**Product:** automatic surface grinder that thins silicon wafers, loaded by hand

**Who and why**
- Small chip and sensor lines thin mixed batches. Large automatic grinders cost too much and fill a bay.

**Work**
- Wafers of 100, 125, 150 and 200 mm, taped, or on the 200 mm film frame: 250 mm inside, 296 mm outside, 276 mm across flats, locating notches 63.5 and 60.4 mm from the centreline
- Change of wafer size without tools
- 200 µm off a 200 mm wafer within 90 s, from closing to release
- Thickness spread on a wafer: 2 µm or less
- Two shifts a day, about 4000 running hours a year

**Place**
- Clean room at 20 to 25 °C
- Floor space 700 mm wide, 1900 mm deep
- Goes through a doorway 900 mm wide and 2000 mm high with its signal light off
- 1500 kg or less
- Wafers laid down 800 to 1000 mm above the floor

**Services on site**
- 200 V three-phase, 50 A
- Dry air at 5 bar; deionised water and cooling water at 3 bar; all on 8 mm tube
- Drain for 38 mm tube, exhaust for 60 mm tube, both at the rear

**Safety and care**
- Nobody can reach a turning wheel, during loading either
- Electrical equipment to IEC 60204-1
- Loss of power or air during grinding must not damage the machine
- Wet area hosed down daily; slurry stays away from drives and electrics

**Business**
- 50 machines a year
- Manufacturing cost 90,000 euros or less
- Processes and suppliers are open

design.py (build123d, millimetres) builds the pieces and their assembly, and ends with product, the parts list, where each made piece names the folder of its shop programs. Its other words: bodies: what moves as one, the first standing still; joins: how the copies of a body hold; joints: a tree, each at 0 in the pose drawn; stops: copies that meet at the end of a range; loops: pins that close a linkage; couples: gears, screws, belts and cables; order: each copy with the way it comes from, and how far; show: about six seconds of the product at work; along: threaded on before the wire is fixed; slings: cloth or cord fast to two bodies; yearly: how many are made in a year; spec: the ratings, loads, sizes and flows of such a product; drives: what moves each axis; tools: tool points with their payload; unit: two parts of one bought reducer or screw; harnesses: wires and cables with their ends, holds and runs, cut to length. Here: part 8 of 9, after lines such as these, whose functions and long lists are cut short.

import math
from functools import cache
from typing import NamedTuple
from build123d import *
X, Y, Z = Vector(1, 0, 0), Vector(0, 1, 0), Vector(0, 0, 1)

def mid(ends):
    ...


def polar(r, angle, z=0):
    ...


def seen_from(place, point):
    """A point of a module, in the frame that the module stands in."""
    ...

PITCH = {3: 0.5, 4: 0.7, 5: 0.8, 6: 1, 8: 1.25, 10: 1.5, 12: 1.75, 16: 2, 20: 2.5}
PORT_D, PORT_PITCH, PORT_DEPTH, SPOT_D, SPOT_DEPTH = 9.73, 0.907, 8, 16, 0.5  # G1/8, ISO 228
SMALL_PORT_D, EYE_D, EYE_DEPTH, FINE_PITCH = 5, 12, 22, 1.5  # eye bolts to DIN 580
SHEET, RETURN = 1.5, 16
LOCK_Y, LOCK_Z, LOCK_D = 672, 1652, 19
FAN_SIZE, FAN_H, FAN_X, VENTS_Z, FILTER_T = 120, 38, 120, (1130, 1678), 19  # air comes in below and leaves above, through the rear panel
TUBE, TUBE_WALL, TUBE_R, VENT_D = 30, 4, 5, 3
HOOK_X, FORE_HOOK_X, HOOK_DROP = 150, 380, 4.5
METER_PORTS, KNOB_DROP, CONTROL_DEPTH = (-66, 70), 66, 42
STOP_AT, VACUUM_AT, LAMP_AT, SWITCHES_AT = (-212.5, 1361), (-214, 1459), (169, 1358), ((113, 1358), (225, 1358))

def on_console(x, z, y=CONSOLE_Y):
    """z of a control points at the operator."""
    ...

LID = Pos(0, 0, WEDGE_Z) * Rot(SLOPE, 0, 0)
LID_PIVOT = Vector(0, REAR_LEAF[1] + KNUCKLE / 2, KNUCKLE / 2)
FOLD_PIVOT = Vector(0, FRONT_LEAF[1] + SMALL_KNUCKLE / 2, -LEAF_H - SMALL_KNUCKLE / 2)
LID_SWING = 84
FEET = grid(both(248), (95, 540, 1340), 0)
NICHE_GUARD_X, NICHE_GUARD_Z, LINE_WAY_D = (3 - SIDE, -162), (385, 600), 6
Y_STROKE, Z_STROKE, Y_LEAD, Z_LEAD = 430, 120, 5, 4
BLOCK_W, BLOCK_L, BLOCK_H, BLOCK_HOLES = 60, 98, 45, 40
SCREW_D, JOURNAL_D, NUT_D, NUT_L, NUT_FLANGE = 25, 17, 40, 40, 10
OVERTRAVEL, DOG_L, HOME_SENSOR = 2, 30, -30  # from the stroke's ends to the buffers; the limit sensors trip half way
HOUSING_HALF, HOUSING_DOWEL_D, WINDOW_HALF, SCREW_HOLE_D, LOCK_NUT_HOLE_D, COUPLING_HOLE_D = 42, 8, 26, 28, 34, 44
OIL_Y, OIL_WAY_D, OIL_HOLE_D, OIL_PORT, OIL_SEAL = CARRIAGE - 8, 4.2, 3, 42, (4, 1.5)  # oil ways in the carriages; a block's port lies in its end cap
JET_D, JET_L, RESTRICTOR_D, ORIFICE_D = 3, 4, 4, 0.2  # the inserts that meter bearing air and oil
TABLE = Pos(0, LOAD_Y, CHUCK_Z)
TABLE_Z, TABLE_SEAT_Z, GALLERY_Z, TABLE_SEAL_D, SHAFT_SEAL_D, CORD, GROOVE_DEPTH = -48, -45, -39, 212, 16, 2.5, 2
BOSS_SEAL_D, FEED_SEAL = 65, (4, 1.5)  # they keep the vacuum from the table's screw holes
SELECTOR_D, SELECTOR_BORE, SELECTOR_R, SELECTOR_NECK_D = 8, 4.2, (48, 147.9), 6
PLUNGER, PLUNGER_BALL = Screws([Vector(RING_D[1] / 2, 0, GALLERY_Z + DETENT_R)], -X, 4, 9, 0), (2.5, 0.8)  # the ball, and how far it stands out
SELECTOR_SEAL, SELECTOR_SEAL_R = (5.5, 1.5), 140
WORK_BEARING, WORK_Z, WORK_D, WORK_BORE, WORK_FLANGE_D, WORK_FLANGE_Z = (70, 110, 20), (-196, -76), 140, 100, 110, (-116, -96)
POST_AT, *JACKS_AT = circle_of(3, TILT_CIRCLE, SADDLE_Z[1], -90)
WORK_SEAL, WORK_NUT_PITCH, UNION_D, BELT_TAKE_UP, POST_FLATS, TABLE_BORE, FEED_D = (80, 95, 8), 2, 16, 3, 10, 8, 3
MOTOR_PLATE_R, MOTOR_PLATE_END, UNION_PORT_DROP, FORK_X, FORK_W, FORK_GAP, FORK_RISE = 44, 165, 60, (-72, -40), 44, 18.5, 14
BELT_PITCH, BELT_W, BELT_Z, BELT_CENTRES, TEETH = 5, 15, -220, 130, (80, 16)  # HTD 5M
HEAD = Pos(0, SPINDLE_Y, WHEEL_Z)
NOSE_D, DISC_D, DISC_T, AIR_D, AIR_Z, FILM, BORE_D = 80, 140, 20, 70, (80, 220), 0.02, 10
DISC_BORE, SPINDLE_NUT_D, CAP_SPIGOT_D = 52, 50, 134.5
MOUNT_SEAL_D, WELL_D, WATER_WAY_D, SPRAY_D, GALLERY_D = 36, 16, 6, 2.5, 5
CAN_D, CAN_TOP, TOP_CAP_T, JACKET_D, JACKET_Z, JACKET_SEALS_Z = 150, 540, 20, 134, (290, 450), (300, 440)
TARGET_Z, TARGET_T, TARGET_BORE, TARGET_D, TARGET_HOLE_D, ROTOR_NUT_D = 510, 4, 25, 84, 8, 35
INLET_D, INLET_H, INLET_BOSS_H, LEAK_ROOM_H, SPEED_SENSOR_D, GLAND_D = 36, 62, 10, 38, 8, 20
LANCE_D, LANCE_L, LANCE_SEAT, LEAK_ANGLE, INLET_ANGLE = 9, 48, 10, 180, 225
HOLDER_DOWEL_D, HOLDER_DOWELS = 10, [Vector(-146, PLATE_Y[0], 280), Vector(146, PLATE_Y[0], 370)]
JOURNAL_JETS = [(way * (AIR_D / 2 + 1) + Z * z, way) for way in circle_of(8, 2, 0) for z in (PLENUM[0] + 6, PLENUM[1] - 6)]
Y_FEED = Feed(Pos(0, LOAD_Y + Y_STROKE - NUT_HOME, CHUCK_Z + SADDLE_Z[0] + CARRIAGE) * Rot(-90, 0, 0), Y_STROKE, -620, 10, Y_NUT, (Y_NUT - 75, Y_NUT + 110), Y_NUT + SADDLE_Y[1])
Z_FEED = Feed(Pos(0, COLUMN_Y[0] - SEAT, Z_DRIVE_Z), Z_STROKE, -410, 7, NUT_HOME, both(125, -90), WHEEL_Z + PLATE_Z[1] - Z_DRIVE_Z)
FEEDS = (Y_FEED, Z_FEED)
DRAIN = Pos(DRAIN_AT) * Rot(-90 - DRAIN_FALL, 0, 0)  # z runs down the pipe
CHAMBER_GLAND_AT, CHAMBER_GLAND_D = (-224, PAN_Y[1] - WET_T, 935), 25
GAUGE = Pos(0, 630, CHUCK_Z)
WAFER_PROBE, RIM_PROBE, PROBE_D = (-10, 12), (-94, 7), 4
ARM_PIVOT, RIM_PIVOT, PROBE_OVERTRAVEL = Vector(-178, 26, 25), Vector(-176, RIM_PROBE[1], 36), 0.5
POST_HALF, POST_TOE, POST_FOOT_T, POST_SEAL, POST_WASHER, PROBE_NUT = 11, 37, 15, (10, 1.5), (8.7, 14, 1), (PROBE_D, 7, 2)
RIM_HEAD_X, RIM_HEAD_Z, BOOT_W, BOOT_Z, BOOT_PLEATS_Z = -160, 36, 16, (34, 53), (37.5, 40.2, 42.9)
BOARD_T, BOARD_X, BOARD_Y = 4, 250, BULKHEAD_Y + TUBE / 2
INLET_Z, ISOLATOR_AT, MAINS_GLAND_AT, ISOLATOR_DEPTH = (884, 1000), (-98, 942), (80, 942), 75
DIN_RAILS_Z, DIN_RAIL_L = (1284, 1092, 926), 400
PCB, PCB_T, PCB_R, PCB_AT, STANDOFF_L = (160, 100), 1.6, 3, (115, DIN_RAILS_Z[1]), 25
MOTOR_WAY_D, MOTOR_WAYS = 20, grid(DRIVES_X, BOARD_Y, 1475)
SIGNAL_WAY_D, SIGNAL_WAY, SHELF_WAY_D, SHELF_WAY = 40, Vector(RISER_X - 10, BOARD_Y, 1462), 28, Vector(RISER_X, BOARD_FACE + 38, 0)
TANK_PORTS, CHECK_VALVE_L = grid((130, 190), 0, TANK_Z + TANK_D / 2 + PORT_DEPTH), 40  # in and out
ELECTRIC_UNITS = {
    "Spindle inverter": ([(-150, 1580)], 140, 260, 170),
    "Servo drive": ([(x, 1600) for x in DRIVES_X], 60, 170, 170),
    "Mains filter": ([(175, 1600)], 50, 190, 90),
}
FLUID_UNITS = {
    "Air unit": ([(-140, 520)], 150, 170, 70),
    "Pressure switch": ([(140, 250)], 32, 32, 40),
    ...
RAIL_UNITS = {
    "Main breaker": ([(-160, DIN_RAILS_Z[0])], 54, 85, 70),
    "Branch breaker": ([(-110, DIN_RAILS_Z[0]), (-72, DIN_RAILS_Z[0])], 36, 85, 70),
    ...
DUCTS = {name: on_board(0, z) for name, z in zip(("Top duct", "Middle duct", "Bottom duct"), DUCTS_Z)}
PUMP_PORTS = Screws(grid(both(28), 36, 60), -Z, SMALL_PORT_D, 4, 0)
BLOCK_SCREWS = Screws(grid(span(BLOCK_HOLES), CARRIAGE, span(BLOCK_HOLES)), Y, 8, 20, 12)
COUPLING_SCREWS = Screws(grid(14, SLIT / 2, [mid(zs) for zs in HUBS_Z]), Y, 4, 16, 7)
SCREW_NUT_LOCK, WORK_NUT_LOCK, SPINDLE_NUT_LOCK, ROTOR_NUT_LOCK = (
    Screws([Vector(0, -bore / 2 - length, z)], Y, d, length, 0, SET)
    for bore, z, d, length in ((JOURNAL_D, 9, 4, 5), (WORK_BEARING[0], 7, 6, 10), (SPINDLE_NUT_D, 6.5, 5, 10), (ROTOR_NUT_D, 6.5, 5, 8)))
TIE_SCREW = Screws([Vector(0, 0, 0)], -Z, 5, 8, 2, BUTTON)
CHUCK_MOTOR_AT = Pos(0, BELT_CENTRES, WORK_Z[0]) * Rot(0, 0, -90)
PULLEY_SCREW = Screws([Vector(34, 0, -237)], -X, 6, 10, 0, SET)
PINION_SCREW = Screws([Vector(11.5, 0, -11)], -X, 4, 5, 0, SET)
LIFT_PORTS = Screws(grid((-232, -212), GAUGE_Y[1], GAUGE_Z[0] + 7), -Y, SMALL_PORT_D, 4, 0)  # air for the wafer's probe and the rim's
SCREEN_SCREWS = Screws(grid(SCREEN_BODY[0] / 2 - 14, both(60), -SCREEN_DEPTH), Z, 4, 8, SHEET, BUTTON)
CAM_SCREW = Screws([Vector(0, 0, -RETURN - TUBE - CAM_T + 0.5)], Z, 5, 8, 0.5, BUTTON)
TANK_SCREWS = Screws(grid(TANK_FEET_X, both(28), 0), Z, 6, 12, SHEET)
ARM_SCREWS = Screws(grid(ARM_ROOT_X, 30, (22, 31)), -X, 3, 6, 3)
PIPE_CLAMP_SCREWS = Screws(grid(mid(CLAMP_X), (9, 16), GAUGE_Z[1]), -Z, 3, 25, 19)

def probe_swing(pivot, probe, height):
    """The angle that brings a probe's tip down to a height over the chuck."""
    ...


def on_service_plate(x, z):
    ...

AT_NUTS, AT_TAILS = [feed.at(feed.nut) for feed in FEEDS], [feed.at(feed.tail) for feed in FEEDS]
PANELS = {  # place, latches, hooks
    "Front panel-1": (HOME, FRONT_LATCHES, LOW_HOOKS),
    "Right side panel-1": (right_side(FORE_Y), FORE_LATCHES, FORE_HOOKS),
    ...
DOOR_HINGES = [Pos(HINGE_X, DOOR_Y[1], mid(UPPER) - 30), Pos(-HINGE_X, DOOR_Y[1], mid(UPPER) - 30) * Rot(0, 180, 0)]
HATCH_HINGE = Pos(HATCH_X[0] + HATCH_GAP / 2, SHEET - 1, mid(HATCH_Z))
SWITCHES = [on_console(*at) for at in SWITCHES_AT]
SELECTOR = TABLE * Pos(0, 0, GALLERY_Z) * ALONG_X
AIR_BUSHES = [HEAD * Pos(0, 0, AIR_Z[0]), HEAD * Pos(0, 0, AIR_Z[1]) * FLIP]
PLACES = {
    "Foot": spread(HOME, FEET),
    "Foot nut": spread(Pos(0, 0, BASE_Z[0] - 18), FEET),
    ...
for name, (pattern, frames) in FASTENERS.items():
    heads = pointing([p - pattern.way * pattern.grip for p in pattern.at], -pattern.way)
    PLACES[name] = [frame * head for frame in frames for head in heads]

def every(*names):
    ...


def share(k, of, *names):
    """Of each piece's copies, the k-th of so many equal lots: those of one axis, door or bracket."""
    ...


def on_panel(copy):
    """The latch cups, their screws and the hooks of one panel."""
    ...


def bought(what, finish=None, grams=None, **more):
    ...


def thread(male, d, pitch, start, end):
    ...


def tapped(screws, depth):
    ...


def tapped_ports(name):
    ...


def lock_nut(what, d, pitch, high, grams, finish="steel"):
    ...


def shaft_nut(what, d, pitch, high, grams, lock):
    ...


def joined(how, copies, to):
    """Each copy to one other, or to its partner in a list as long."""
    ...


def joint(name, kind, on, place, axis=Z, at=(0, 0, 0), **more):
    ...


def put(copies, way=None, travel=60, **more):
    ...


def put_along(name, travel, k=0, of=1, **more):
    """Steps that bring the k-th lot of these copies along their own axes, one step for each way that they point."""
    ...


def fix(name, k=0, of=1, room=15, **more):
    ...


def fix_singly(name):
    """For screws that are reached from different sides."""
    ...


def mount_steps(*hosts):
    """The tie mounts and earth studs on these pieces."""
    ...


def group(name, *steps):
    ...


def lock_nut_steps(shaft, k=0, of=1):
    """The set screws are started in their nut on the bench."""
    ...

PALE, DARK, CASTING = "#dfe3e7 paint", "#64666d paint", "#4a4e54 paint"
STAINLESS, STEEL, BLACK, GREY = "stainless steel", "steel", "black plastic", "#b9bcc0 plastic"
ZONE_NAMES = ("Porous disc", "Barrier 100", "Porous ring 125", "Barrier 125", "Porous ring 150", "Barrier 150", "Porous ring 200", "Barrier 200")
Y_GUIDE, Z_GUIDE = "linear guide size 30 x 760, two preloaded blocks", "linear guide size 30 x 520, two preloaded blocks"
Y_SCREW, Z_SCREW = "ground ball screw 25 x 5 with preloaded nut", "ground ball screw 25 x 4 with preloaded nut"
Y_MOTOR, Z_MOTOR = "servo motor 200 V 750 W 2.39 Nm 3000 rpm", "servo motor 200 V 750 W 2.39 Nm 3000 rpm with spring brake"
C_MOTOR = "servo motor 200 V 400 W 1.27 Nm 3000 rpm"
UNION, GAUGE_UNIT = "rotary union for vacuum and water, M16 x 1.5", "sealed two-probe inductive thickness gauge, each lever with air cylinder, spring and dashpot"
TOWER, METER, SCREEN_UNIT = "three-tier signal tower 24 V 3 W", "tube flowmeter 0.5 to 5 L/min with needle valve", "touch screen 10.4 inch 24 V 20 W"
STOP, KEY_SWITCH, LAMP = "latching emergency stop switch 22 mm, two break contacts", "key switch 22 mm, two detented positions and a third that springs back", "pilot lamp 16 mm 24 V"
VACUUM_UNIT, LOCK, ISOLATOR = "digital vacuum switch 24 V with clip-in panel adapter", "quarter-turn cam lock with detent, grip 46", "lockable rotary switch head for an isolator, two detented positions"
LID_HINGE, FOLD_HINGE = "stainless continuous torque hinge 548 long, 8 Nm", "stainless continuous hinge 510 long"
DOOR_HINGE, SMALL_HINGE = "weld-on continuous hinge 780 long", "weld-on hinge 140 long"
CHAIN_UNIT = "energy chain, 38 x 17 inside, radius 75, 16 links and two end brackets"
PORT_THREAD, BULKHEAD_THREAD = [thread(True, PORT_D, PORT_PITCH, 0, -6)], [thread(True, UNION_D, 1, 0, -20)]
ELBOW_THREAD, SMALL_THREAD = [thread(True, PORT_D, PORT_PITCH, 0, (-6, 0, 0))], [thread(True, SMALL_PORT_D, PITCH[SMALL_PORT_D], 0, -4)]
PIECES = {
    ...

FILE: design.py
    "Probe nut": bought(f"ISO4035 M{PROBE_D}", STAINLESS, material="stainless steel 304"),
    "Column dowel": bought("ISO2338 12x40"),
    "Frame pin": bought("ISO2338 5x10"),
    "Housing dowel": bought(f"ISO2338 {HOUSING_DOWEL_D}x30"),
    "Holder dowel": bought(f"ISO2338 {HOLDER_DOWEL_D}x40"),
    "Oil seal": bought("ORING {}x{}".format(*OIL_SEAL), material="rubber NBR"),
    "Mount seal": bought(f"ORING {MOUNT_SEAL_D}x{CORD}"),
    "Work seal": bought("rotary shaft seal {} x {} x {}, DIN 3760".format(*WORK_SEAL), "black rubber", 24, material="rubber NBR"),
    **{name: bought(f"brass orifice insert {JET_D} x {JET_L}, bore {ORIFICE_D}", "brass", 0.2, material="brass C360") for name in ("Thrust jet", "Journal jet")},
    "Oil restrictor": bought(f"brass orifice screw M{RESTRICTOR_D} x {JET_L}, bore {ORIFICE_D}", "brass", 0.3, material="brass C360", threads=[thread(True, RESTRICTOR_D, PITCH[RESTRICTOR_D], 0, -JET_L)]),
    **{name: bought("push-in fitting M5 for 4 tube", "chrome", 3, threads=SMALL_THREAD) for name in ("Oil fitting", "Pump fitting")},
    "Gauge throttle": bought("stainless meter-out speed controller M5 for 4 tube", STAINLESS, 6, threads=SMALL_THREAD),
    "Energy chain": bought(CHAIN_UNIT, BLACK, 190),
    "Chain end": bought(CHAIN_UNIT, BLACK, 10),
    "Tie mount": bought("screw-on saddle for cable ties", "white plastic", 2, material="PA6"),
    "Earth stud": bought("earthing stud M5 with serrated flange and nut", "brass", 6, threads=[thread(True, TIE_SCREW.d, PITCH[TIE_SCREW.d], 0, TIE_SCREW.grip - TIE_SCREW.length)]),
    "Pipe elbow": bought("push-in stem elbow for 8 tube", BLACK, 6),
    "Silencer": bought("sintered bronze silencer G1/8", "bronze", 9, threads=PORT_THREAD),
    "Pan washer": bought("NYLON M6"),
    "Chuck washer": bought("NYLON M5"),
    "Selector seal": bought("ORING {}x{}".format(*SELECTOR_SEAL), material="rubber EPDM"),
    "Ball plunger": bought("stainless spring plunger M4 x 9 with ball, 6 N", STAINLESS, 1, threads=[thread(True, PLUNGER.d, PITCH[PLUNGER.d], 0, -PLUNGER.length)]),
    "Shaft seal": bought(f"ORING {SHAFT_SEAL_D}x{CORD}"),
    "Table seal": bought(f"ORING {TABLE_SEAL_D}x{CORD}"),
    "Boss seal": bought(f"ORING {BOSS_SEAL_D}x{CORD}"),
    "Feed seal": bought("ORING {}x{}".format(*FEED_SEAL), material="rubber EPDM"),
    "Post seal": bought("ORING {}x{}".format(*POST_SEAL), material="rubber EPDM"),
    "Post washer": bought("bonded sealing washer M8, stainless with an EPDM lip", STAINLESS, 1, material="stainless steel 304"),
    "Jacket seal": bought(f"ORING {JACKET_D - 2 * GROOVE_DEPTH:g}x{CORD}"),
    **{name: lock_nut("panel nut M16 x 1", 16, 1, 4, 4) for name in ("Nozzle nut", "Service union nut", "Flowmeter nut", "Lamp nut")},
    **{name: lock_nut("panel nut M22 x 1", 22, 1, 6, 3, BLACK) for name in ("Control nut", "Isolator nut")},
    "Lock nut": lock_nut("panel nut M19 x 1", LOCK_D, 1, 4, 6),
    "Mains gland nut": lock_nut("gland nut M32 x 1.5", 32, 1.5, 6, 4, BLACK),
    "Screw lock nut": shaft_nut("bearing lock nut", JOURNAL_D, 1, 13, 35, SCREW_NUT_LOCK),
    "Work lock nut": shaft_nut("bearing lock nut", WORK_BEARING[0], WORK_NUT_PITCH, 12, 240, WORK_NUT_LOCK),
    "Spindle lock nut": shaft_nut("balanced precision lock nut", SPINDLE_NUT_D, FINE_PITCH, 11, 150, SPINDLE_NUT_LOCK),
    "Rotor lock nut": shaft_nut("balanced precision lock nut", ROTOR_NUT_D, FINE_PITCH, 11, 90, ROTOR_NUT_LOCK),
    "Foot": bought("levelling foot M20, pad 64", STAINLESS, 560, threads=[thread(True, 20, 2.5, 28, 105)]),
    "Lubricator": bought("automatic oil lubricator 0.3 L, 24 V 10 W", "#d9d2b0 plastic", 1200, threads=tapped(PUMP_PORTS, 6)),
    "Y rail": bought(Y_GUIDE, STEEL, 3650),
    "Z rail": bought(Z_GUIDE, STEEL, 2500),
    "Y block": bought(Y_GUIDE, STEEL, 900, threads=tapped(BLOCK_SCREWS, 10)),
    "Z block": bought(Z_GUIDE, STEEL, 900, threads=tapped(BLOCK_SCREWS, 10)),
    "Y ball screw": bought(Y_SCREW, STEEL, 2100, threads=[thread(True, JOURNAL_D, 1, 24, 39)]),
    "Z ball screw": bought(Z_SCREW, STEEL, 900, threads=[thread(True, JOURNAL_D, 1, 24, 39)]),
    "Y ball nut": bought(Y_SCREW, STEEL, 400),
    "Z ball nut": bought(Z_SCREW, STEEL, 400),
    "Y motor case": bought(Y_MOTOR, "black paint", 2160),
    "Y motor shaft": bought(Y_MOTOR, STEEL, 140),
    "Z motor case": bought(Z_MOTOR, "black paint", 2960),
    "Z motor shaft": bought(Z_MOTOR, STEEL, 140),
    "Chuck motor case": bought(C_MOTOR, "black paint", 1130),
    "Chuck motor shaft": bought(C_MOTOR, STEEL, 70),
    "Coupling": bought("disc coupling 40 with clamping hubs, bores 14 and 19", "aluminium", 115, threads=tapped(COUPLING_SCREWS, 11)),
    "Spring stack": bought("stack of four disc springs 23 x 10.2 x 1.25, 7.6 high when free", "blackened steel", 13, material="spring steel"),
    "Pivot washer": bought("spherical washer with conical seat for M10, DIN 6319 C and D", "blackened steel", 12),
    "Circlip": bought("circlip DIN 472 for a bore of 40", "blackened steel", 5, material="spring steel", flexible=True),
    "Thrust bearing inner": bought("angular contact ball bearing 7203 2RS", STEEL, 22),
    "Thrust bearing outer": bought("angular contact ball bearing 7203 2RS", STEEL, 43),
    "Tail bearing inner": bought("BEARING 6203 2RS"),
    "Tail bearing outer": bought("BEARING 6203 2RS"),
    "Work bearing inner": bought("angular contact ball bearing 7014 2RS", STEEL, 220),
    "Work bearing outer": bought("angular contact ball bearing 7014 2RS", STEEL, 380),
    "Position sensor": bought("slot photo sensor 24 V", BLACK, 5),
    "Chuck pulley": bought("timing pulley HTD 5M, 80 teeth, 15 wide", "aluminium", 560, threads=tapped(PULLEY_SCREW, 9)),
    "Motor pulley": bought("timing pulley HTD 5M, 16 teeth, 15 wide", "aluminium", 20, threads=tapped(PINION_SCREW, 4.5)),
    "Belt": bought("timing belt HTD 520-5M-15", "black rubber", 30),
    "Union rotor": bought(UNION, STAINLESS, 110, threads=[thread(True, 16, 1.5, 0, 12)]),
    "Union body": bought(UNION, STAINLESS, 600, threads=[thread(False, PORT_D, PORT_PITCH, (-48, 0, -UNION_PORT_DROP), (-40, 0, -UNION_PORT_DROP))]),
    **{name: bought("push-in fitting G1/8 for 8 tube", "chrome", 14, threads=PORT_THREAD) for name in ("Vacuum fitting", "Water fitting", "Leak fitting", "Reservoir fitting")},
    "Spindle elbow": bought("push-in elbow G1/8 for 8 tube", BLACK, 15, threads=ELBOW_THREAD),
    "Air elbow": bought("push-in branch elbow G1/8 for an 8 and a 4 tube", BLACK, 18, threads=ELBOW_THREAD),
    "Service union": bought("push-in bulkhead union for 8 tube", "chrome", 30, threads=BULKHEAD_THREAD),
    "Nozzle union": bought("bulkhead union for 8 tube, push-in above and compression below", STAINLESS, 30, threads=BULKHEAD_THREAD),
    "Nozzle cap nut": bought("compression nut with ferrule for 8 tube", STAINLESS, 18, threads=[thread(False, UNION_D, 1, -11, -21)]),
    "Pipe union": bought("push-in reducing union, 10 to 8 tube", BLACK, 10),
    "Rotor magnet": bought("NdFeB arc magnet N42SH for 150 C, 57 x 67 x 90, 80 degrees", STEEL, 146),
    "Magnet": bought("pot magnet 12 x 6", "#6b655e paint", 5),
    "Front bellows": bought("way cover bellows, coated fabric, 50 to 520 long", "black fabric", 220, material="fabric"),
    "Rear bellows": bought("way cover bellows, coated fabric, 35 to 500 long", "black fabric", 220, material="fabric"),
    "Speed sensor": bought("inductive sensor M8, 24 V", STAINLESS, 20, threads=[thread(True, 8, 1, 55, 0)]),
    "Spindle gland": bought("cable gland M20", "chrome", 40, threads=[thread(True, GLAND_D, FINE_PITCH, 0, -10)]),
    "Chamber gland": bought("cable gland M25 with a seal of four holes", GREY, 20, threads=[thread(True, CHAMBER_GLAND_D, FINE_PITCH, 0, -10)]),
    "Chamber gland nut": lock_nut("gland nut M25 x 1.5", CHAMBER_GLAND_D, FINE_PITCH, 5, 3, GREY),
    "Mains gland": bought("cable gland M32", BLACK, 35, threads=[thread(True, 32, 1.5, 0, -10)]),
    "Drain elbow": bought("rubber elbow for 38 tube", "black rubber", 110, material="rubber EPDM"),
    "Exhaust sleeve": bought("rubber sleeve for 60 tube", "black rubber", 110, material="rubber EPDM"),
    "Drain clip": bought("worm-drive hose clip 32 to 50", STAINLESS, 18),
    "Exhaust clip": bought("worm-drive hose clip 50 to 70", STAINLESS, 21),
    "Drain grommet": bought("grommet for 38 tube", "black rubber", 4, material="rubber EPDM"),
    "Exhaust grommet": bought("grommet for 60 tube", "black rubber", 6, material="rubber EPDM"),
    "Motor grommet": bought(f"grommet {MOTOR_WAY_D} for {BOARD_T} sheet", "black rubber", 2, material="rubber EPDM"),
    "Signal grommet": bought(f"grommet {SIGNAL_WAY_D} for {BOARD_T} sheet", "black rubber", 3, material="rubber EPDM"),
    "Shelf grommet": bought(f"grommet {SHELF_WAY_D} for 1.5 sheet", "black rubber", 3, material="rubber EPDM"),
    "Niche grommet": bought(f"grommet {LINE_WAY_D} for 1.5 sheet", "black rubber", 1, material="rubber EPDM"),
    "Gauge lever": bought(GAUGE_UNIT, STAINLESS, 15, threads=tapped(ARM_SCREWS, 4)),
    "Gauge head": bought(GAUGE_UNIT, STAINLESS, 520, threads=tapped(LIFT_PORTS, 5.5) + tapped(PIPE_CLAMP_SCREWS, 8)),
    "Rim head": bought(GAUGE_UNIT, STAINLESS, 90, threads=[thread(False, PROBE_D, 0.7, (*RIM_PROBE, 39.5), (*RIM_PROBE, RIM_HEAD_Z))]),
    "Gauge boot": bought(GAUGE_UNIT, "black rubber", 10),
    "Gauge cap": bought(GAUGE_UNIT, "#e3dc2a plastic", 1),
    "Gauge tube": bought(GAUGE_UNIT, "clear", 1),
    "Wafer probe": bought("diamond contact 4 x 35", STAINLESS, 3),
    "Rim probe": bought("diamond contact M4 x 27", STAINLESS, 3, threads=[thread(True, PROBE_D, 0.7, 23, 8)]),
    "DIN rail": bought("top-hat rail 35 x 7.5, 400 long", "zinc steel", 140),
    **dict.fromkeys(DUCTS, bought("slotted wiring duct 40 x 60 x 400 with lid, self-adhesive", GREY, 130)),
    "Riser duct": bought("slotted wiring duct 40 x 60 x 520 with lid, self-adhesive", GREY, 170),
    "Standoff": bought(f"STANDOFF M3x{STANDOFF_L}"),
    "Leak sensor": bought("leak sensor 24 V, self-adhesive", BLACK, 12),
    "Spindle inverter": bought("inverter 200 V 5.5 kW with braking resistor, power-loss braking, safe torque off and safe standstill output", "#3a3d42 plastic", 4200),
    "Servo drive": bought("servo amplifier 200 V 750 W with safe torque off", "#3a3d42 plastic", 1500),
    "Mains filter": bought("three-phase mains filter 250 V 40 A", "aluminium", 1400),
    "Main breaker": bought("circuit breaker, 3 poles, 40 A, with rail clip", GREY, 380),
    "Branch breaker": bought("circuit breaker, 2 poles, 10 A, with rail clip", GREY, 250),
    "Contactor": bought("contactor, 3 poles, 40 A, coil 24 V, with rail clip", GREY, 550),
    "Safety controller": bought("safety controller 24 V with three two-channel circuits, standstill input, monitored reset and timed outputs, with rail clip", "#e8c81e plastic", 330),
    "Power supply": bought("power supply 24 V 240 W, with rail clip", "aluminium", 1000),
    "Controller": bought("motion controller 24 V 15 W, with rail clip", "#3a3d42 plastic", 900),
    "Gauge amplifier": bought("two-channel amplifier module for inductive gauges, fed by the controller's side bus, with rail clip", "#3a3d42 plastic", 120),
    "Terminal strip": bought("strip of 50 bridged spring terminals, each with a rail clip, fused 3.15 A for each 24 V branch", GREY, 320),
    "Earth terminals": bought("block of nine earth terminals, with rail clip", "#8fb838 plastic", 160),
    "Isolator": bought(ISOLATOR, "#e8c81e plastic", 60, threads=[thread(True, 22, 1, 0, -16)]),
    "Isolator handle": bought(ISOLATOR, "#d8301e plastic", 25),
    "Isolator block": bought("isolator contact block, 3 poles, 40 A, with mounting clip", GREY, 160),
    "Air unit": bought("air filter, mist separator and regulator, 0.01 micron, 200 L/min", GREY, 1100),
    "Air reservoir": bought("stainless air reservoir 5 L, 10 bar", STAINLESS, 2850,
                            threads=tapped(TANK_SCREWS, 14) + [thread(False, PORT_D, PORT_PITCH, tuple(p), tuple(p - Z * PORT_DEPTH)) for p in TANK_PORTS]),
    "Check valve": bought("push-in check valve G1/8 for 8 tube", "chrome", 40, threads=PORT_THREAD),
    "Separator": bought("vacuum liquid separator 0.7 L with metal bowl, -1 to 10 bar", GREY, 900),
    "Vacuum valve": bought("solenoid shut-off valve for wet vacuum 24 V 3 W, normally closed, on a manifold with four ports on its inlet side", STAINLESS, 700, threads=tapped_ports("Vacuum valve")),
    "Drain valve": bought("solenoid diaphragm valve for slurry 24 V 3 W, normally closed, tight against vacuum", GREY, 280),
    "Coolant valve": bought("solenoid water valve 24 V 3 W, normally closed", STAINLESS, 300),
    "Valve island": bought("island of five solenoid air valves 24 V", GREY, 600),
    "Water valves": bought("manifold of four solenoid water valves 24 V", STAINLESS, 1800),
    "Pressure switch": bought("air pressure switch 24 V", GREY, 80),
    "Vacuum ejector": bought("vacuum ejector, -85 kPa, 40 L/min", "aluminium", 260, threads=tapped_ports("Vacuum ejector")),
    "Flow switch": bought("coolant flow switch 24 V", GREY, 250),
    "Hatch hinge fixed": bought(SMALL_HINGE, "blackened steel", 22, material="mild steel S235"),
    "Hatch hinge moving": bought(SMALL_HINGE, "blackened steel", 18, material="mild steel S235"),
    "Hatch catch": bought("magnetic push catch, self-adhesive", BLACK, 15),
    "Door hinge fixed": bought(DOOR_HINGE, PALE, 480, material="mild steel S235"),
    "Door hinge moving": bought(DOOR_HINGE, PALE, 350, material="mild steel S235"),
    "Lid hinge fixed": bought(LID_HINGE, STAINLESS, 230, material="stainless steel 304"),
    "Lid hinge moving": bought(LID_HINGE, STAINLESS, 150, material="stainless steel 304"),
    "Fold hinge fixed": bought(FOLD_HINGE, STAINLESS, 85, material="stainless steel 304"),
    "Fold hinge moving": bought(FOLD_HINGE, STAINLESS, 70, material="stainless steel 304"),
    "Lock body": bought(LOCK, "chrome", 55, threads=[thread(True, LOCK_D, 1, 0, 1 - RETURN - TUBE)]),
    "Lock barrel": bought(LOCK, "blackened steel", 42, threads=tapped(CAM_SCREW, 10)),
    "Guard switch": bought("coded guard switch 24 V with bolt, locked by spring and released by current", "#e8c81e plastic", 70),
    "Guard actuator": bought("coded actuator with locking pin for a guard switch", "#e8c81e plastic", 15),
    "Fan": bought("fan 120 x 38, 24 V 5 W", BLACK, 250),
    "Vent filter": bought("air filter mat G3 in a self-adhesive frame, 410 x 116", "white fabric", 70),
    "Tower pole": bought(TOWER, "aluminium", 130),
    "Green lens": bought(TOWER, "#2f9484 plastic", 20),
    "Amber lens": bought(TOWER, "#e0962a plastic", 20),
    "Red lens": bought(TOWER, "#d0301c plastic", 20),
    "Tower ring": bought(TOWER, "#3a3d42 plastic", 3),
    "Tower cap": bought(TOWER, "#e6e8ea plastic", 6),
    "Flowmeter": bought(METER, STAINLESS, 330, threads=[thread(True, 16, 1, (0, y, 0), (0, y, -20)) for y in METER_PORTS]),
    "Flow tube": bought(METER, "clear", 26),
    "Flow pointer": bought(METER, "#dfe2ea plastic", 4),
    "Flow knob": bought(METER, BLACK, 12),
    "Touch screen": bought(SCREEN_UNIT, "#3c3d40 plastic", 1900, threads=tapped(SCREEN_SCREWS, 8) + tapped(SCREEN_SCREWS.on(Rot(0, 0, 180)), 8)),
    "Screen glass": bought(SCREEN_UNIT, "#cfd1e2 plastic", 180),
    "Screen window": bought(SCREEN_UNIT, "white plastic", 1),
    "Stop switch": bought(STOP, "#f0dc5a plastic", 50, threads=[thread(True, 22, 1, 0, -16)]),
    "Stop button": bought(STOP, "#e23a22 plastic", 15),
    "Key switch": bought(KEY_SWITCH, BLACK, 45, threads=[thread(True, 22, 1, 0, -16)]),
    "Switch key": bought(KEY_SWITCH, "chrome", 25),
    "Lamp": bought(LAMP, BLACK, 10, threads=[thread(True, 16, 1, 0, -16)]),
    "Lamp lens": bought(LAMP, "#b4e67a plastic", 2),
    "Vacuum adapter": bought(VACUUM_UNIT, "#9a9ea4 plastic", 10),
    "Vacuum display": bought(VACUUM_UNIT, "#e4eaf0 plastic", 45),
}

AXES, DOORS, BELLOWS = ("Y", "Z"), ("Right", "Left"), every("Front bellows", "Rear bellows")
SILL_NUTS, CONSOLE_NUTS, APRON_NUTS = (share(k, 3, "Clinch nut") for k in range(3))
CARRIED = ("Block screw", "Nut bracket", "Flange screw", "Bracket screw", "Dog", "Dog screw", "Oil seal", "Oil restrictor", "Oil plug", "Oil fitting")
TURNING = ("Coupling", "Coupling screw", "Screw lock nut", "Screw nut set screw", "Thrust bearing inner", "Tail bearing inner")
BODIES = {
    "frame": ["Base-1"],
    "y axis": share(0, 2, *CARRIED) + share(1, 2, "Cuff strip", "Chain end", "Chain screw") + every(
        "Y block", "Y ball nut", "Saddle", "Fixed post", "Pivot washer", "Tilt jack", "Tilt bolt", "Spring stack", "Work housing", "Work cover", "Work seal", "Work cover screw",
        "Work bearing outer", "Motor plate", "Motor plate screw", "Chuck motor case", "Chuck motor screw", "Belt", "Union body", "Vacuum fitting", "Union stay", "Stay screw", "Cover bracket",
        "Cover bracket screw", "Table cover", "Cover screw", "Cover collar", "Deck post", "Deck post screw", "Deck", "Deck collar", "Deck screw", "Table cuff screw", "Rear bellows",
        "Chain bracket", "Chain bracket screw"),
    "chuck": every("Work shaft", "Work bearing inner", "Work lock nut", "Work nut set screw", "Chuck pulley", "Pulley set screw", "Union rotor", "Table", "Table screw", "Chuck washer",
                   "Shaft seal", "Table seal", "Boss seal", "Feed seal", "Chuck frame", *ZONE_NAMES, "Chuck screw", "Frame ring", "Ring screw", "Slot screw", "Magnet", "Frame pin", "Frame stop", "Frame stop screw", "Ball plunger"),
    "wafer size": every("Zone selector", "Selector seal"),
    "chuck motor": every("Chuck motor shaft", "Motor pulley", "Pinion set screw"),
    "z axis": share(1, 2, *CARRIED) + every(
        "Z block", "Z ball nut", "Z plate", "Spindle holder", "Holder screw", "Spindle housing", "Spindle screw", "Air bush", "Feed plug", "Gallery plug", "Nose cover",
        "Nose cover screw", "Motor housing", "Motor housing screw", "Water jacket", "Jacket seal", "Motor stator", "Winding", "Top cap", "Top cap screw", "Water inlet",
        "Water fitting", "Speed sensor", "Speed sensor nut", "Spindle gland", "Spindle elbow", "Holder dowel", "Thrust jet", "Journal jet", "Lance", "Leak fitting", "Air elbow", "Silencer",
        "Hose stay", "Hose stay screw") + ["Earth stud-3"],
    "wheel": every("Spindle shaft", "Thrust disc", "Spindle lock nut", "Spindle nut set screw", "Motor rotor", "Rotor magnet", "Rotor sleeve", "Speed target", "Target set screw",
                   "Wheel mount", "Mount screw", "Mount seal", "Wheel body", "Wheel tooth", "Wheel screw", "Rotor lock nut", "Rotor nut set screw", "Mount trim screw", "Target trim screw"),
    **{f"{a.lower()} screw": every(f"{a} ball screw", f"{a} motor shaft") + share(k, 2, *TURNING) for k, a in enumerate(AXES)},
    "wafer probe": every("Gauge lever", "Gauge arm", "Arm screw", "Wafer probe", "Probe screw"),
    "rim probe": every("Rim head", "Gauge cap", "Rim probe", "Probe nut"),
    "lid": every("Rear leaf", "Lid hinge moving", "Fold hinge fixed") + ["Pane-2"],
    "lid fold": every("Front leaf", "Fold hinge moving", "Handle", "Handle screw", "Shoe lug", "Shoe", "Shoe screw") + ["Pane-1", "Guard actuator-1"],
    **{f"{d.lower()} door": [f"{d} door-1", f"Guard actuator-{k + 2}"] + share(k, 2, "Door hinge moving", "Lock body", "Lock nut") for k, d in enumerate(DOORS)},
    **{f"{d.lower()} lock": share(k, 2, "Lock barrel", "Lock cam", "Cam screw") for k, d in enumerate(DOORS)},
    "hatch": every("Hatch", "Hatch hinge moving"),
    "stop button": ["Stop button-1"],
    "mode key": ["Switch key-1"],
    "power key": ["Switch key-2"],
    "wheel water": ["Flow knob-1"],
    "nozzle water": ["Flow knob-2"],
    "isolator": ["Isolator handle-1"],
}


def side_frame_welds(k):
    """One side of the cage: rails between the end posts, struts and posts between the rails."""
    seams = [(rail, post) for rail in ("Sill rail", "Latch rail", "Waist rail") for post in ("Front post", "Rear post")]
    seams += [("Long strut", "Sill rail"), ("Long strut", "Latch rail"), ("Short strut", "Latch rail"), ("Short strut", "Waist rail"), ("Top rail", "Rear post"),
              ("Upper rail", "Door post"), ("Upper rail", "Rear post")]
    seams += [(rail, post) for rail in ("Waist rail", "Top rail", "Door rail") for post in ("Hood post", "Door post")]
    ends = ["Front post"] * 3 + ["Rear post"] * 4 + ["Sill rail", "Latch rail", "Waist rail", "Top rail", "Top rail"] + ["Rear post"] * 3
    return ([seam for a, b in seams for seam in joined("weld", share(k, 2, a), f"{b}-{k + 1}")]
            + joined("weld", every("Cross rail", "Service plate", "Inlet plate", "Fan plate"), [f"{end}-{k + 1}" for end in ends]))


# Screws in what turns, and the tilt bolts, are set with thread locker, plugs and port threads with sealant; neither stands as a join
JOINS = [
    *joined("press", every("Column dowel"), "Column-1"),
    *[seam for k, a in enumerate(AXES) for seam in (
        *joined("clamp", every(f"{a} ball screw", f"{a} motor shaft"), f"Coupling-{k + 1}"),
        *joined("press", share(k, 2, "Thrust bearing inner", "Tail bearing inner"), f"{a} ball screw-1"),
        *joined("press", share(k, 2, "Housing dowel"), f"Drive housing-{k + 1}"),
        *joined("glue", share(k, 2, "Thrust jet", "Journal jet"), f"Air bush-{k + 1}"),
        *joined("glue", share(k, 2, "Buffer"), share(k, 2, "Bearing cap", "Tail support")))],
    *joined("press", every("Work bearing inner"), "Work shaft-1"),
    *joined("press", every("Work bearing outer"), "Work housing-1"),
    *joined("glue", every(*ZONE_NAMES), "Chuck frame-1"),  # the machine then grinds the whole face itself; each zone is made to size alone
    *joined("glue", every("Magnet"), "Frame ring-1"),
    *joined("press", every("Frame pin"), "Frame ring-1"),
    *joined("glue", every("Cuff strip"), 2 * BELLOWS),
    # The finished bushes are bonded in on one mandrel, which lines them up; a slip fit leaves their bores as ground
    *joined("glue", every("Air bush"), "Spindle housing-1"),
    ["Lance-1", "Water inlet-1", "glue"],
    *joined("press", every("Holder dowel"), "Spindle holder-1"),
    ["Work seal-1", "Work cover-1", "press"],
    *joined("press", every("Rotor sleeve", "Motor stator", "Water jacket"), every("Motor rotor", "Water jacket", "Motor housing")),  # shrunk on hot
    *joined("glue", every("Rotor magnet"), "Motor rotor-1"),
    ["Winding-1", "Motor stator-1", "glue"],  # wound into lined slots and varnished
    *joined("glue", every("Wheel tooth"), "Wheel body-1"),
    # TIG welds of the stainless parts; the pan's own four corners are welded too
    ["Lid hinge fixed-1", "Hinge bar-1", "weld"],
    ["Cover collar-1", "Table cover-1", "weld"],
    ["Deck collar-1", "Deck-1", "weld"],
    *joined("weld", every("Meter cheek"), "Meter bracket-1"),
    *joined("weld", every("Coaming", "Coaming front", "Coaming end", "Drain spigot", "Exhaust spigot", "Mist baffle"), "Pan-1"),
    *joined("weld", every("Coaming"), "Coaming front-1"),
    *joined("weld", every("Coaming"), "Coaming end-1"),
    *joined("weld", every("Chamber back", "Partition"), "Chamber-1"),
    *joined("weld", every("Wedge front", "Right cheek", "Left cheek"), "Sill-1"),
    *joined("weld", every("Right cheek", "Left cheek"), "Wedge front-1"),
    *joined("press", every("Drain spigot", "Drain pipe"), "Drain elbow-1"),
    *joined("press", every("Exhaust spigot", "Exhaust pipe"), "Exhaust sleeve-1"),
    *joined("clamp", every("Drain clip"), "Drain elbow-1"),
    *joined("clamp", every("Exhaust clip"), "Exhaust sleeve-1"),
    *joined("press", every("Gauge pipe", "Pipe elbow"), "Pipe union-1"),
    ["Wheel nozzle-1", "Nozzle cap nut-1", "crimp"],  # the nut swages its ferrule onto the tube
    ["Wafer probe-1", "Gauge arm-1", "clamp"],
    # MIG welds of cage and console
    *side_frame_welds(0), *side_frame_welds(1),
    *joined("weld", every("Inlet collar"), "Inlet plate-1"),
    *joined("weld", every("Right console side", "Left console side"), "Console-1"),
    *joined("weld", every("Door hinge fixed"), every("Door post")[::-1]),
    # Spot welds
    *[seam for copy in PANELS for cups, _, hooks in [on_panel(copy)] for seam in joined("weld", cups + hooks, copy)],
    *joined("weld", every("Right track", "Left track", "Meter bracket"), every("Right cheek", "Left cheek", "Console")),
    *joined("weld", every("Apron bracket"), "Apron-1"),
    *joined("weld", every("Door hinge moving", "Hatch hinge fixed", "Hatch hinge moving"), every("Right door", "Left door", "Front panel", "Hatch")),
    *joined("weld", every("Lid hinge moving", "Fold hinge fixed"), "Rear leaf-1"),
    *joined("weld", every("Fold hinge moving", "Shoe lug"), "Front leaf-1"),
    *joined("glue", every("Pane"), every("Front leaf", "Rear leaf")),  # silicone
    *joined("glue", every("Guard actuator", "Hatch catch"), every("Front leaf", "Right door", "Left door", "Front panel")),  # the actuators with structural adhesive
    *joined("glue", every(*DUCTS, "Riser duct"), "Electric plate-1"),
    ["Leak sensor-1", "Drip tray-1", "glue"],
    *joined("glue", every("Vent filter"), "Upper rear panel-1"),
    # Clinched: the sheet flows into their undercuts
    *joined("press", every("Standoff"), "Electric plate-1"),
    *joined("press", every("Tower nut"), "Roof-1"),
    *joined("press", every("Chamber nut"), "Chamber-1"),
    *joined("press", every("Splash nut"), "Partition-1"),
    *joined("press", SILL_NUTS, "Sill-1"),
    *joined("press", CONSOLE_NUTS, ["Left console side-1"] * 2 + ["Right console side-1"] * 2),
    *joined("press", APRON_NUTS, ["Apron bracket-1"] * 2 + ["Apron bracket-2"] * 2),
    # Pushed on or clipped, as sold
    ["Vacuum adapter-1", "Console-1", "clamp"],
    *joined("press", every("Flow pointer"), every("Flow tube")),
    ["Isolator block-1", "Isolator-1", "clamp"],
    *[seam for name, unit in RAIL_UNITS.items() for seam in joined("clamp", every(name), [f"DIN rail-{DIN_RAILS_Z.index(z) + 1}" for _, z in unit[0]])],
]

JOINTS = [
    joint("y axis", "slide", "frame", AT_NUTS[0], range=[-OVERTRAVEL, Y_STROKE + OVERTRAVEL]),
    joint("y screw", "hinge", "frame", Y_FEED.place),
    joint("chuck", "hinge", "y axis", TABLE, at=(0, 0, mid(WORK_Z))),
    joint("wafer size", "hinge", "chuck", SELECTOR, -Z, Z * mid(SELECTOR_R), holds_by=every("Ball plunger", "Zone selector")),
    joint("chuck motor", "hinge", "y axis", TABLE * CHUCK_MOTOR_AT),
    joint("z axis", "slide", "frame", AT_NUTS[1], range=[-Z_STROKE - OVERTRAVEL, OVERTRAVEL]),
    joint("z screw", "hinge", "frame", Z_FEED.place),
    joint("wheel", "hinge", "z axis", HEAD, at=(0, 0, mid(AIR_Z))),
    *[joint(name, "hinge", "frame", GAUGE, Y, pivot, range=[0, probe_swing(pivot, probe, -PROBE_OVERTRAVEL)])
      for name, pivot, probe in (("wafer probe", ARM_PIVOT, WAFER_PROBE), ("rim probe", RIM_PIVOT, RIM_PROBE))],
    joint("lid", "hinge", "frame", LID, -X, LID_PIVOT, range=[0, LID_SWING], holds_by=every("Lid hinge fixed", "Lid hinge moving")),
    joint("lid fold", "hinge", "lid", LID, X, FOLD_PIVOT),
    *[joint(f"{d.lower()} door", "hinge", "frame", DOOR_HINGES[k], range=[0, 90], after={f"{d.lower()} lock": 90}) for k, d in enumerate(DOORS)],
    *[joint(f"{d.lower()} lock", "hinge", f"{d.lower()} door", PLACES["Lock cam"][k], range=[0, 90], holds_by=share(k, 2, "Lock body", "Lock barrel")) for k, d in enumerate(DOORS)],
    joint("hatch", "hinge", "frame", HATCH_HINGE, -Z, range=[0, 90]),
    joint("stop button", "slide", "frame", on_console(*STOP_AT), -Z, range=[0, 4], holds_by=every("Stop switch", "Stop button")),
    joint("mode key", "hinge", "frame", SWITCHES[0], -Z, range=[0, 90], holds_by=share(0, 2, "Key switch", "Switch key")),
    joint("power key", "hinge", "frame", SWITCHES[1], -Z, range=[0, 90], holds_by=share(1, 2, "Key switch", "Switch key")),
    # Needle valves of six turns, standing two turns open; their knobs also rise on their threads
    *[joint(name, "hinge", "frame", PLACES["Flow knob"][k], range=[-2 * 360, 4 * 360], holds_by=share(k, 2, "Flowmeter", "Flow knob")) for k, name in enumerate(("wheel water", "nozzle water"))],
    joint("isolator", "hinge", "frame", on_service_plate(*ISOLATOR_AT), range=[0, 90], holds_by=every("Isolator", "Isolator handle")),
]

UP_SLOPE, OFF_SLOPE = (seen_from(LID, way) - LID.position for way in (Y, Z))


def feed_steps(k, carriage):
    """Rails, then the screw drive as built on the bench, then sensors and carriage."""
    a, feed = AXES[k], FEEDS[k]
    along, out = (seen_from(feed.place, way) - feed.place.position for way in (Z, -Y))
    away, rail_screws = along * (Y_STROKE, -Z_STROKE)[k], every(f"{a} rail screw")
    covered = [copy for copy, p in zip(rail_screws, feed.rail_screws().at) if any(abs(p.Z - z) < BLOCK_L / 2 + 10 for z in feed.blocks)]

    def own(*names):
        return share(k, 2, *names)

    return [
        *[put(share(n, 2, f"{a} rail", f"{a} block"), out) for n in range(2)], put([copy for copy in rail_screws if copy not in covered], out),
        put(covered, out, aside=dict.fromkeys(every(f"{a} block"), away)), lock_nut_steps("Screw", k, 2),
        group(f"{a} screw",
              put(every(f"{a} ball screw", f"{a} ball nut")),
              put(own("Nut bracket"), along, 620), *fix("Flange screw", k, 2),
              put(own("Buffer")[0], along, 120), put(own("Bearing cap"), along, 120),
              *[put(share(2 * k + n, 4, "Thrust bearing inner", "Thrust bearing outer"), along, 100) for n in range(2)],
              put(own("Drive housing"), along, 120),
              *fix("Bearing cap screw", k, 2, aside=dict.fromkeys(every(f"{a} ball nut") + own("Nut bracket", "Flange screw"), away / 2)),
              put(f"@Screw lock nut-{k + 1}", along, 120), put(own("Coupling"), along, 100),
              put(every(f"{a} motor case", f"{a} motor shaft"), along), *fix("Feed motor screw", k, 2), *fix("Coupling screw", k, 2),
              put(own("Buffer")[1], -along), put(own("Tail support"), -along), put(own("Tail bearing inner", "Tail bearing outer"), -along), put(own("Circlip"), -along)),
        put(f"@{a} screw", out, 150), *fix("Housing screw", k, 2), *fix("Tail screw", k, 2), put(own("Housing dowel"), out, 100),
        put(own("Position sensor"), out), *fix("Sensor screw", k, 2),
        group(carriage, put(carriage), put(own("Oil restrictor"), -out), *fix("Oil plug", k, 2), put(own("Oil fitting"), along)),
        put(own("Oil seal"), out), put("@" + carriage, out, 300), *fix("Block screw", k, 2), *fix("Bracket screw", k, 2),
        put(own("Dog"), out, 300), *fix("Dog screw", k, 2),
    ]


def air_bush_steps(k):
    """The jets are bonded in after the bush is ground and washed."""
    ways = [seen_from(AIR_BUSHES[k], way) - AIR_BUSHES[k].position for _, way in JOURNAL_JETS[::2]]
    return group(f"air bush {k + 1}", put(f"Air bush-{k + 1}"), put(share(k, 2, "Thrust jet"), (-Z, Z)[k], 20),
                 *[put(share(k * len(ways) + n, 2 * len(ways), "Journal jet"), way) for n, way in enumerate(ways)])


def side_frame_steps(k):
    def own(*names):
        return share(k, 2, *names)

    members = (["Front post", "Rear post", "Long strut"], ["Latch rail"], ["Short strut"], ["Waist rail"], ["Hood post", "Door post"], ["Top rail", "Upper rail", "Door rail"])
    return group(f"side frame {k + 1}", put(own("Sill rail")), *[put(own(*names), X) for names in members])


def panel_steps(copy, *more):
    """Cups and hooks are welded in on the bench; the panel is hung on its rail and screwed."""
    cups, screws, hooks = on_panel(copy)
    inward = seen_from(PANELS[copy][0], Y) - PANELS[copy][0].position
    return [group(copy, put(copy), put(cups + hooks, inward), *more),
            put("@" + copy, path=[Z * (HOOK_DROP + 0.5), inward * -120]), put(screws, -inward, 40)]


def door_steps(k):
    """The cam goes on from inside, while the roof is still off."""
    out, door = (X, -X)[k], f"{DOORS[k]} door"
    return [group(door, put(f"{door}-1"), put(share(k, 2, "Door hinge fixed", "Door hinge moving"), -out), put(share(k, 2, "Lock body", "Lock barrel"), out, 80),
                  put([f"Lock nut-{k + 1}", f"Guard actuator-{k + 2}"], -out)),
            put("@" + door, out, 100), put(f"Lock cam-{k + 1}", -out, 20), *fix("Cam screw", k, 2)]


ORDER = [
    put("Base-1"), put("Drip tray-1", -Z, 40), *fix("Tray screw"), put("Leak sensor-1", Z),
    *[step for k in range(len(FEET)) for step in (group(f"foot {k + 1}", put(f"Foot-{k + 1}"), put(f"Foot nut-{k + 1}", Z, 80)), put(f"@foot {k + 1}", -Z))],
    *mount_steps("Base-1"), put("Column-1", Z, 100), put(every("Column dowel"), Z, 80), *fix("Column screw"),
    *mount_steps("Column-1"), put("Chain track-1", path=[Z * 30, X * 60, Z * 300]), *fix("Chain track screw"),
    *feed_steps(0, "Saddle-1"), *feed_steps(1, "Z plate-1"),
    put("Chain bracket-1", -X, 120), *fix("Chain bracket screw"),
    put(every("Energy chain", "Chain end"), path=[Z * 75, Y * -620]), put(every("Chain screw"), path=[Z * 40, Y * 60, X * 40, Z * 300]),

    put("Union stay-1", path=[X * 30, Z * 260]), *fix("Stay screw"), put("Fixed post-1", Z), put("Pivot washer-1", Z),
    *[put(copy, path=[Z * -60, X * -at.X, Z * 160]) for copy, at in zip(every("Tilt jack"), JACKS_AT)],
    group("work cover", put("Work cover-1"), put("Work seal-1", -Z)), lock_nut_steps("Work"),

    group("work spindle",
          put("Work housing-1"),
          put(share(0, 2, "Work bearing inner", "Work bearing outer"), Z), put("@work cover", Z), *fix("Work cover screw"),
          put("Work shaft-1", Z, 220), put(share(1, 2, "Work bearing inner", "Work bearing outer"), -Z, 90), put("@Work lock nut-1", -Z),
          put("Motor plate-1", -Z), *fix("Motor plate screw"), put(every("Chuck motor case", "Chuck motor shaft"), Z), *fix("Chuck motor screw"),
          put("Chuck pulley-1", -Z), *fix("Pulley set screw"), put("Belt-1", -Z), put("Motor pulley-1", -Z), *fix("Pinion set screw"),
          put(every("Union rotor", "Union body"), -Z), put("Vacuum fitting-1", -X)),
    put("@work spindle", Z, 250), put(every("Spring stack"), Z), *fix("Tilt bolt"),
    group("pan", put("Pan-1"), put(every("Coaming", "Drain spigot"), Z, 160), put("Exhaust spigot-1", Y), put(every("Coaming front", "Coaming end", "Mist baffle"), Z, 130)),
    put("@pan", Z, 200), put(every("Pan washer"), Z, 130), *fix("Pan screw"),
    group("drain elbow", put("Drain elbow-1"), put("Drain clip-1", Z), put("Drain clip-2", Y)), put("@drain elbow", path=[Z * -60, Y * 520]),
    group("exhaust sleeve", put("Exhaust sleeve-1"), put(every("Exhaust clip"), Y)), put("@exhaust sleeve", Y),
    put(every("Cover bracket"), Z, 160), *fix("Cover bracket screw"),
    *[step for k, (copy, inward) in enumerate(zip(BELLOWS, (Y, -Y))) for step in (
        group(copy, put(copy), put(every("Cuff strip")[k::2], -Z)), put("@" + copy, Z, 120),
        *fix("Pan cuff screw", k, 2), put(share(k, 2, "Table cuff screw"), path=[inward * 42, Z * 80]))],
    group("table cover", put("Table cover-1"), put(every("Cover collar", "Deck post"), Z), *fix("Deck post screw")),
    put("@table cover", Z, 100), *fix("Cover screw"),
    group("selector", put("Zone selector-1"), put("Selector seal-1", X)), group("table", put("Table-1"), put("@selector", X, 120)),
    put("Shaft seal-1", Z), put("@table", Z, 80), *fix("Table screw"), put(every("Table seal", "Boss seal", "Feed seal"), Z),
    group("chuck", put("Chuck frame-1"), *[put(f"{name}-1", Z, 20) for name in ZONE_NAMES]),
    put("@chuck", Z), put(every("Chuck washer"), Z), *fix("Chuck screw"),
    group("frame ring", put("Frame ring-1"), put(every("Magnet", "Frame pin", "Frame stop"), Z, 20), *fix("Frame stop screw"), put("Ball plunger-1", X)),
    put("@frame ring", Z), *fix("Ring screw"), *fix("Slot screw"),     group("deck", put("Deck-1"), put("Deck collar-1", -Z)), put("@deck", Z), *fix("Deck screw"),

    group("gauge",
          put(every("Gauge head", "Gauge lever", "Rim head", "Gauge boot", "Gauge cap", "Gauge tube")),
          put(every("Gauge throttle"), Y), put("Rim probe-1", Z), put("Probe nut-1", -Z),
          put("Gauge arm-1", X), *fix("Arm screw"), put("Wafer probe-1", Z), *fix("Probe screw"),
          put("Pipe clamp-1", Z), *fix("Pipe clamp screw"), put("Gauge pipe-1", X), *fix("Pipe screw"), *fix("Pipe plug")),
    put(every("Post seal"), Z, 160), put("Gauge post-1", Z, 160), put(every("Post washer"), Z, 160), *fix("Gauge post screw", room=130), put("@gauge", Z), *fix("Gauge screw"),
    put("Pipe union-1", -X), put("Pipe elbow-1", -X),
    group("partition", put("Partition-1"), put(every("Splash nut"), Y, 20)),
    group("nozzle", put("Wheel nozzle-1"), put("Nozzle cap nut-1", Z)),
    group("chamber", put("Chamber-1"), *put_along("Chamber nut", 20), put("Chamber back-1", Y), put("@partition", -Y),
          put("Wiper-1", Z), put("Wiper ring-1", Z), *fix("Wiper screw"),
          put("Nozzle union-1", Z), put("Nozzle nut-1", -Z), put("@nozzle", -Z), put("Chamber gland-1", Y), put("Chamber gland nut-1", -Y)),
    put("@chamber", Z, 200), *fix("Chamber screw"),

    put("Spindle holder-1", -Y, 200), *fix("Holder screw"), put(every("Holder dowel"), -Y),
    air_bush_steps(0), air_bush_steps(1), lock_nut_steps("Spindle"), lock_nut_steps("Rotor"),
    group("top cap", put("Top cap-1"), *mount_steps("Top cap-1")), group("water inlet", put("Water inlet-1"), put("Lance-1", -Z)),
    group("rotor", put("Motor rotor-1"), *[put(copy, way) for copy, way in zip(every("Rotor magnet"), (X, Y, -X, -Y))], put("Rotor sleeve-1", Z, 120)),
    group("stator", put("Motor stator-1"), put("Winding-1", in_place="wound"), put("Water jacket-1", -Z, 180), put(every("Jacket seal"), Z, 180), put("Motor housing-1", -Z, 280)),
    group("air spindle",
          put("Spindle housing-1"), put("@air bush 1", -Z, 120), put("@air bush 2", Z, 120), *fix("Feed plug"), *fix("Gallery plug"),
          put("Spindle shaft-1", -Z, 560), put("Thrust disc-1", Z, 390), put("@Spindle lock nut-1", Z, 370), put("Nose cover-1", -Z), *fix("Nose cover screw"),
          put("@rotor", Z, 290), put("@Rotor lock nut-1", Z, 190), put("@stator", Z, 350), *fix("Motor housing screw"),
          put("Speed target-1", Z, 100), put("Target set screw-1", path=[X * 12, Z * 90]), *fix("Target trim screw"),
          put("@top cap", Z, 80), *fix("Top cap screw"), put("@water inlet", Z), put("Leak fitting-1", polar(1, INLET_ANGLE)),
          put(every("Speed sensor", "Spindle gland", "Silencer"), Z, 80), put(every("Water fitting", "Speed sensor nut"), Z),
          put(["Air elbow-1", "Spindle elbow-2"], X), put(every("Spindle elbow")[::2], -X)),
    put("@air spindle", Z, 520), *fix("Spindle screw"), put(every("Hose stay"), Z), *fix("Hose stay screw"),
    group("mount", put("Wheel mount-1"), *fix("Mount trim screw"), put("Mount seal-1", Z)),
    put("@mount", path=[Z * -25, X * 400]), put(every("Mount screw"), path=[Z * -70, X * 400]),
    group("wheel", put("Wheel body-1"), put(every("Wheel tooth"), -Z, 20)),
    put("@wheel", path=[Z * -25, X * 400]), put(every("Wheel screw"), path=[Z * -50, X * 400]),

    side_frame_steps(0), side_frame_steps(1),
    group("cage", put("@side frame 1"), put(every("Cross rail", "Inlet plate", "Fan plate"), X), put("Service plate-1", -Y), put("@side frame 2", X),
          *[put(copy, Y) for copy in every("Inlet collar")], *mount_steps("Cross rail-5"), put(every("Fan"), -Y), *fix("Fan screw", room=FAN_H)),
    put("@cage", Z, 1650), *fix_singly("Cage screw"),
    group("niche back", put("Niche back-1"), put(every("Niche grommet")[:2], -Y)), group("niche side", put("Niche side-1"), put("Niche grommet-3", -X)),
    put("@niche back", -X, 180), put("@niche side", -Y, 220), *fix("Niche screw"),
    group("lubricator", put("Lubricator-1"), put(every("Pump fitting"), Z, 120)), put("@lubricator", -Y, 220), *fix("Lubricator screw"),
    group("utilities", put("Utility plate-1"), put(every(*FLUID_UNITS), Y), *fix("Utility screw"), put(every("Check valve")[1:], Y), *mount_steps("Utility plate-1")),
    put("@utilities", path=[Y * 10, Z * 1700]), *[put(share(0, 2, "Plate screw")[k::2], path=[Y * 80, Z * rise, Y * 200]) for k, rise in enumerate((30, -60))],
    put(every("Drain grommet", "Exhaust grommet"), Y), put("Drain pipe-1", seen_from(DRAIN, Z) - DRAIN.position, 780), put("Exhaust pipe-1", Y, 780),
    group("electrics", put("Electric plate-1"), put(every("DIN rail", *ELECTRIC_UNITS), Y), *fix("DIN rail screw"), *fix("Drive screw"),
          *[put(copy, X, DIN_RAIL_L) for copy in every(*RAIL_UNITS)], put(every("Motor grommet", "Signal grommet"), Y), *mount_steps("Electric plate-1"),
          put(every(*DUCTS, "Riser duct"), Y, 140), put(every("Standoff"), -Y), put("Interface board-1", Y), *fix("Board screw")),
    put("@electrics", path=[Y * 10, Z * 1000]), *fix("Plate screw", 1, 2, room=190),
    put(every("Utility shelf", "Shelf"), X, 600), *fix_singly("Shelf screw"), put(every("Shelf grommet"), -Z),
    group("reservoir", put("Air reservoir-1"), put(["Check valve-1", "Reservoir fitting-1"], Z)), put("@reservoir", path=[Z * 20, Y * 300]), put(every("Reservoir screw"), path=[Z * -50, Y * 150]),
    put(every("Service union", "Mains gland"), Y), put(every("Isolator", "Isolator handle"), Y, 100), put(every("Service union nut", "Mains gland nut", "Isolator nut"), -Y, 70),
    put("Isolator block-1", -Y, 40), *mount_steps("Cross rail-12", *every("Waist rail", "Hood post", "Inlet plate")),

    put("Access gasket-1", path=[X * 2, Z * 25, X * 60]), put("Access cover-1", path=[X * 1.5, Z * 25, X * 60]), *fix("Access screw"),
    put("Curtain-1", -Y), put(every("Middle splash plate", "Right splash plate", "Left splash plate"), -Y), *fix("Splash screw"),
    group("lid",
          put("Hinge bar-1"), put(every("Lid hinge fixed", "Lid hinge moving"), -UP_SLOPE), put("Rear leaf-1", -UP_SLOPE),
          put(every("Fold hinge fixed", "Fold hinge moving"), -UP_SLOPE), put("Front leaf-1", -UP_SLOPE), put("Shoe lug-1", -X), put("Shoe lug-2", X),
          put(every("Pane") + ["Guard actuator-1"], -OFF_SLOPE), put("Handle-1", OFF_SLOPE), *fix("Handle screw"), put("Shoe-1", -X), put("Shoe-2", X), *fix("Shoe screw")),
    group("wedge",
          put("Sill-1"), put(SILL_NUTS, Z), put("Right cheek-1", X), put("Left cheek-1", -X), put("Right track-1", -X), put("Left track-1", X), put("Wedge front-1", -Y),
          put("@lid", UP_SLOPE, 520), *fix("Hinge bar screw"), put("Guard switch-1", -OFF_SLOPE, 40), *fix("Guard screw", 0, 3)),
    put("@wedge", -Y, 560), *fix_singly("Sill screw"),
    *[group(f"{d} console side", put(f"{d} console side-1"), put(nuts, -Y, 30)) for d, nuts in zip(DOORS, (CONSOLE_NUTS[2:], CONSOLE_NUTS[:2]))],
    group("meter box", put("Meter bracket-1"), put(every("Meter cheek"), Y)),
    group("console",
          put("Console-1"), put("@Right console side", X), put("@Left console side", -X), put("@meter box", Y),
          *[put(share(k, 2, "Flowmeter", "Flow tube", "Flow pointer", "Flow knob"), -Y, 80) for k in range(2)], put(every("Flowmeter nut"), Y),
          put(every("Touch screen", "Screen glass", "Screen window"), -Y, 80), put(every("Screen clamp"), Y), *fix("Screen screw"),
          put(every("Stop switch", "Stop button"), -Y), *[put(share(k, 2, "Key switch", "Switch key"), -Y) for k in range(2)], put(every("Lamp", "Lamp lens"), -Y),
          put(every("Vacuum adapter", "Vacuum display"), -Y), put(every("Control nut", "Lamp nut"), Y)),
    put("@console", path=[Z * 10, Y * -200]), *fix("Console screw"),
    *[group(f"apron bracket {k + 1}", put(f"Apron bracket-{k + 1}"), put(APRON_NUTS[2 * k:][:2], -Y, 20)) for k in range(2)],
    group("apron", put("Apron-1"), put("@apron bracket 1", Y), put("@apron bracket 2", Y)),
    put("@apron", -Y, 200), *fix("Apron screw"),

    put(every("Guard switch")[1:], -Z), *fix("Guard screw", 1, 3), *fix("Guard screw", 2, 3),
    *door_steps(0), *door_steps(1), *mount_steps(*every("Door post")),
    group("roof", put("Roof-1"), put(every("Tower nut"), -Z),
          put(every("Tower pole", "Green lens", "Amber lens", "Red lens", "Tower ring", "Tower cap"), Z), *fix("Tower screw")),
    put("@roof", Z), *fix("Roof screw"),
    *panel_steps("Front panel-1", put(every("Hatch hinge fixed", "Hatch hinge moving"), Y), put("Hatch-1", -Y), put("Hatch catch-1", Y)),
    *[step for copy in list(PANELS)[1:-1] for step in panel_steps(copy)],
    *panel_steps("Upper rear panel-1", put(every("Vent filter"), -Y)),
]

FEED_TORQUE, CHUCK_TORQUE, SCREW_EFFICIENCY = 2.39, 1.27, 0.9
BELT_RATIO = TEETH[0] / TEETH[1]
WAFER_T, GRINDING_FORCE, ELBOW_MOUTH = 0.725, 300, (13, 0, 20)


def feed_drive(axis, lead, speed, brake):
    thrust = round(2000 * math.pi * FEED_TORQUE * SCREW_EFFICIENCY / lead)
    return {"joint": f"{axis.lower()} axis", "by": every(f"{axis} motor case", f"{axis} motor shaft"), "rated": thrust, "peak": 3 * thrust, "speed": speed, "brake": brake}


product = {
    "name": "Wafer surface grinder",
    "yearly": 50,
    "pieces": PIECES,
    "bodies": BODIES,
    "joins": JOINS,
    "joints": JOINTS,
    "stops": [
        {"joint": "y axis", "at": -OVERTRAVEL, "between": ["Y ball nut-1", "Buffer-2"]},
        {"joint": "y axis", "at": Y_STROKE + OVERTRAVEL, "between": ["Y ball nut-1", "Buffer-1"]},
        {"joint": "z axis", "at": OVERTRAVEL, "between": ["Z ball nut-1", "Buffer-3"]},
        {"joint": "z axis", "at": -Z_STROKE - OVERTRAVEL, "between": ["Z ball nut-1", "Buffer-4"]},
    ],
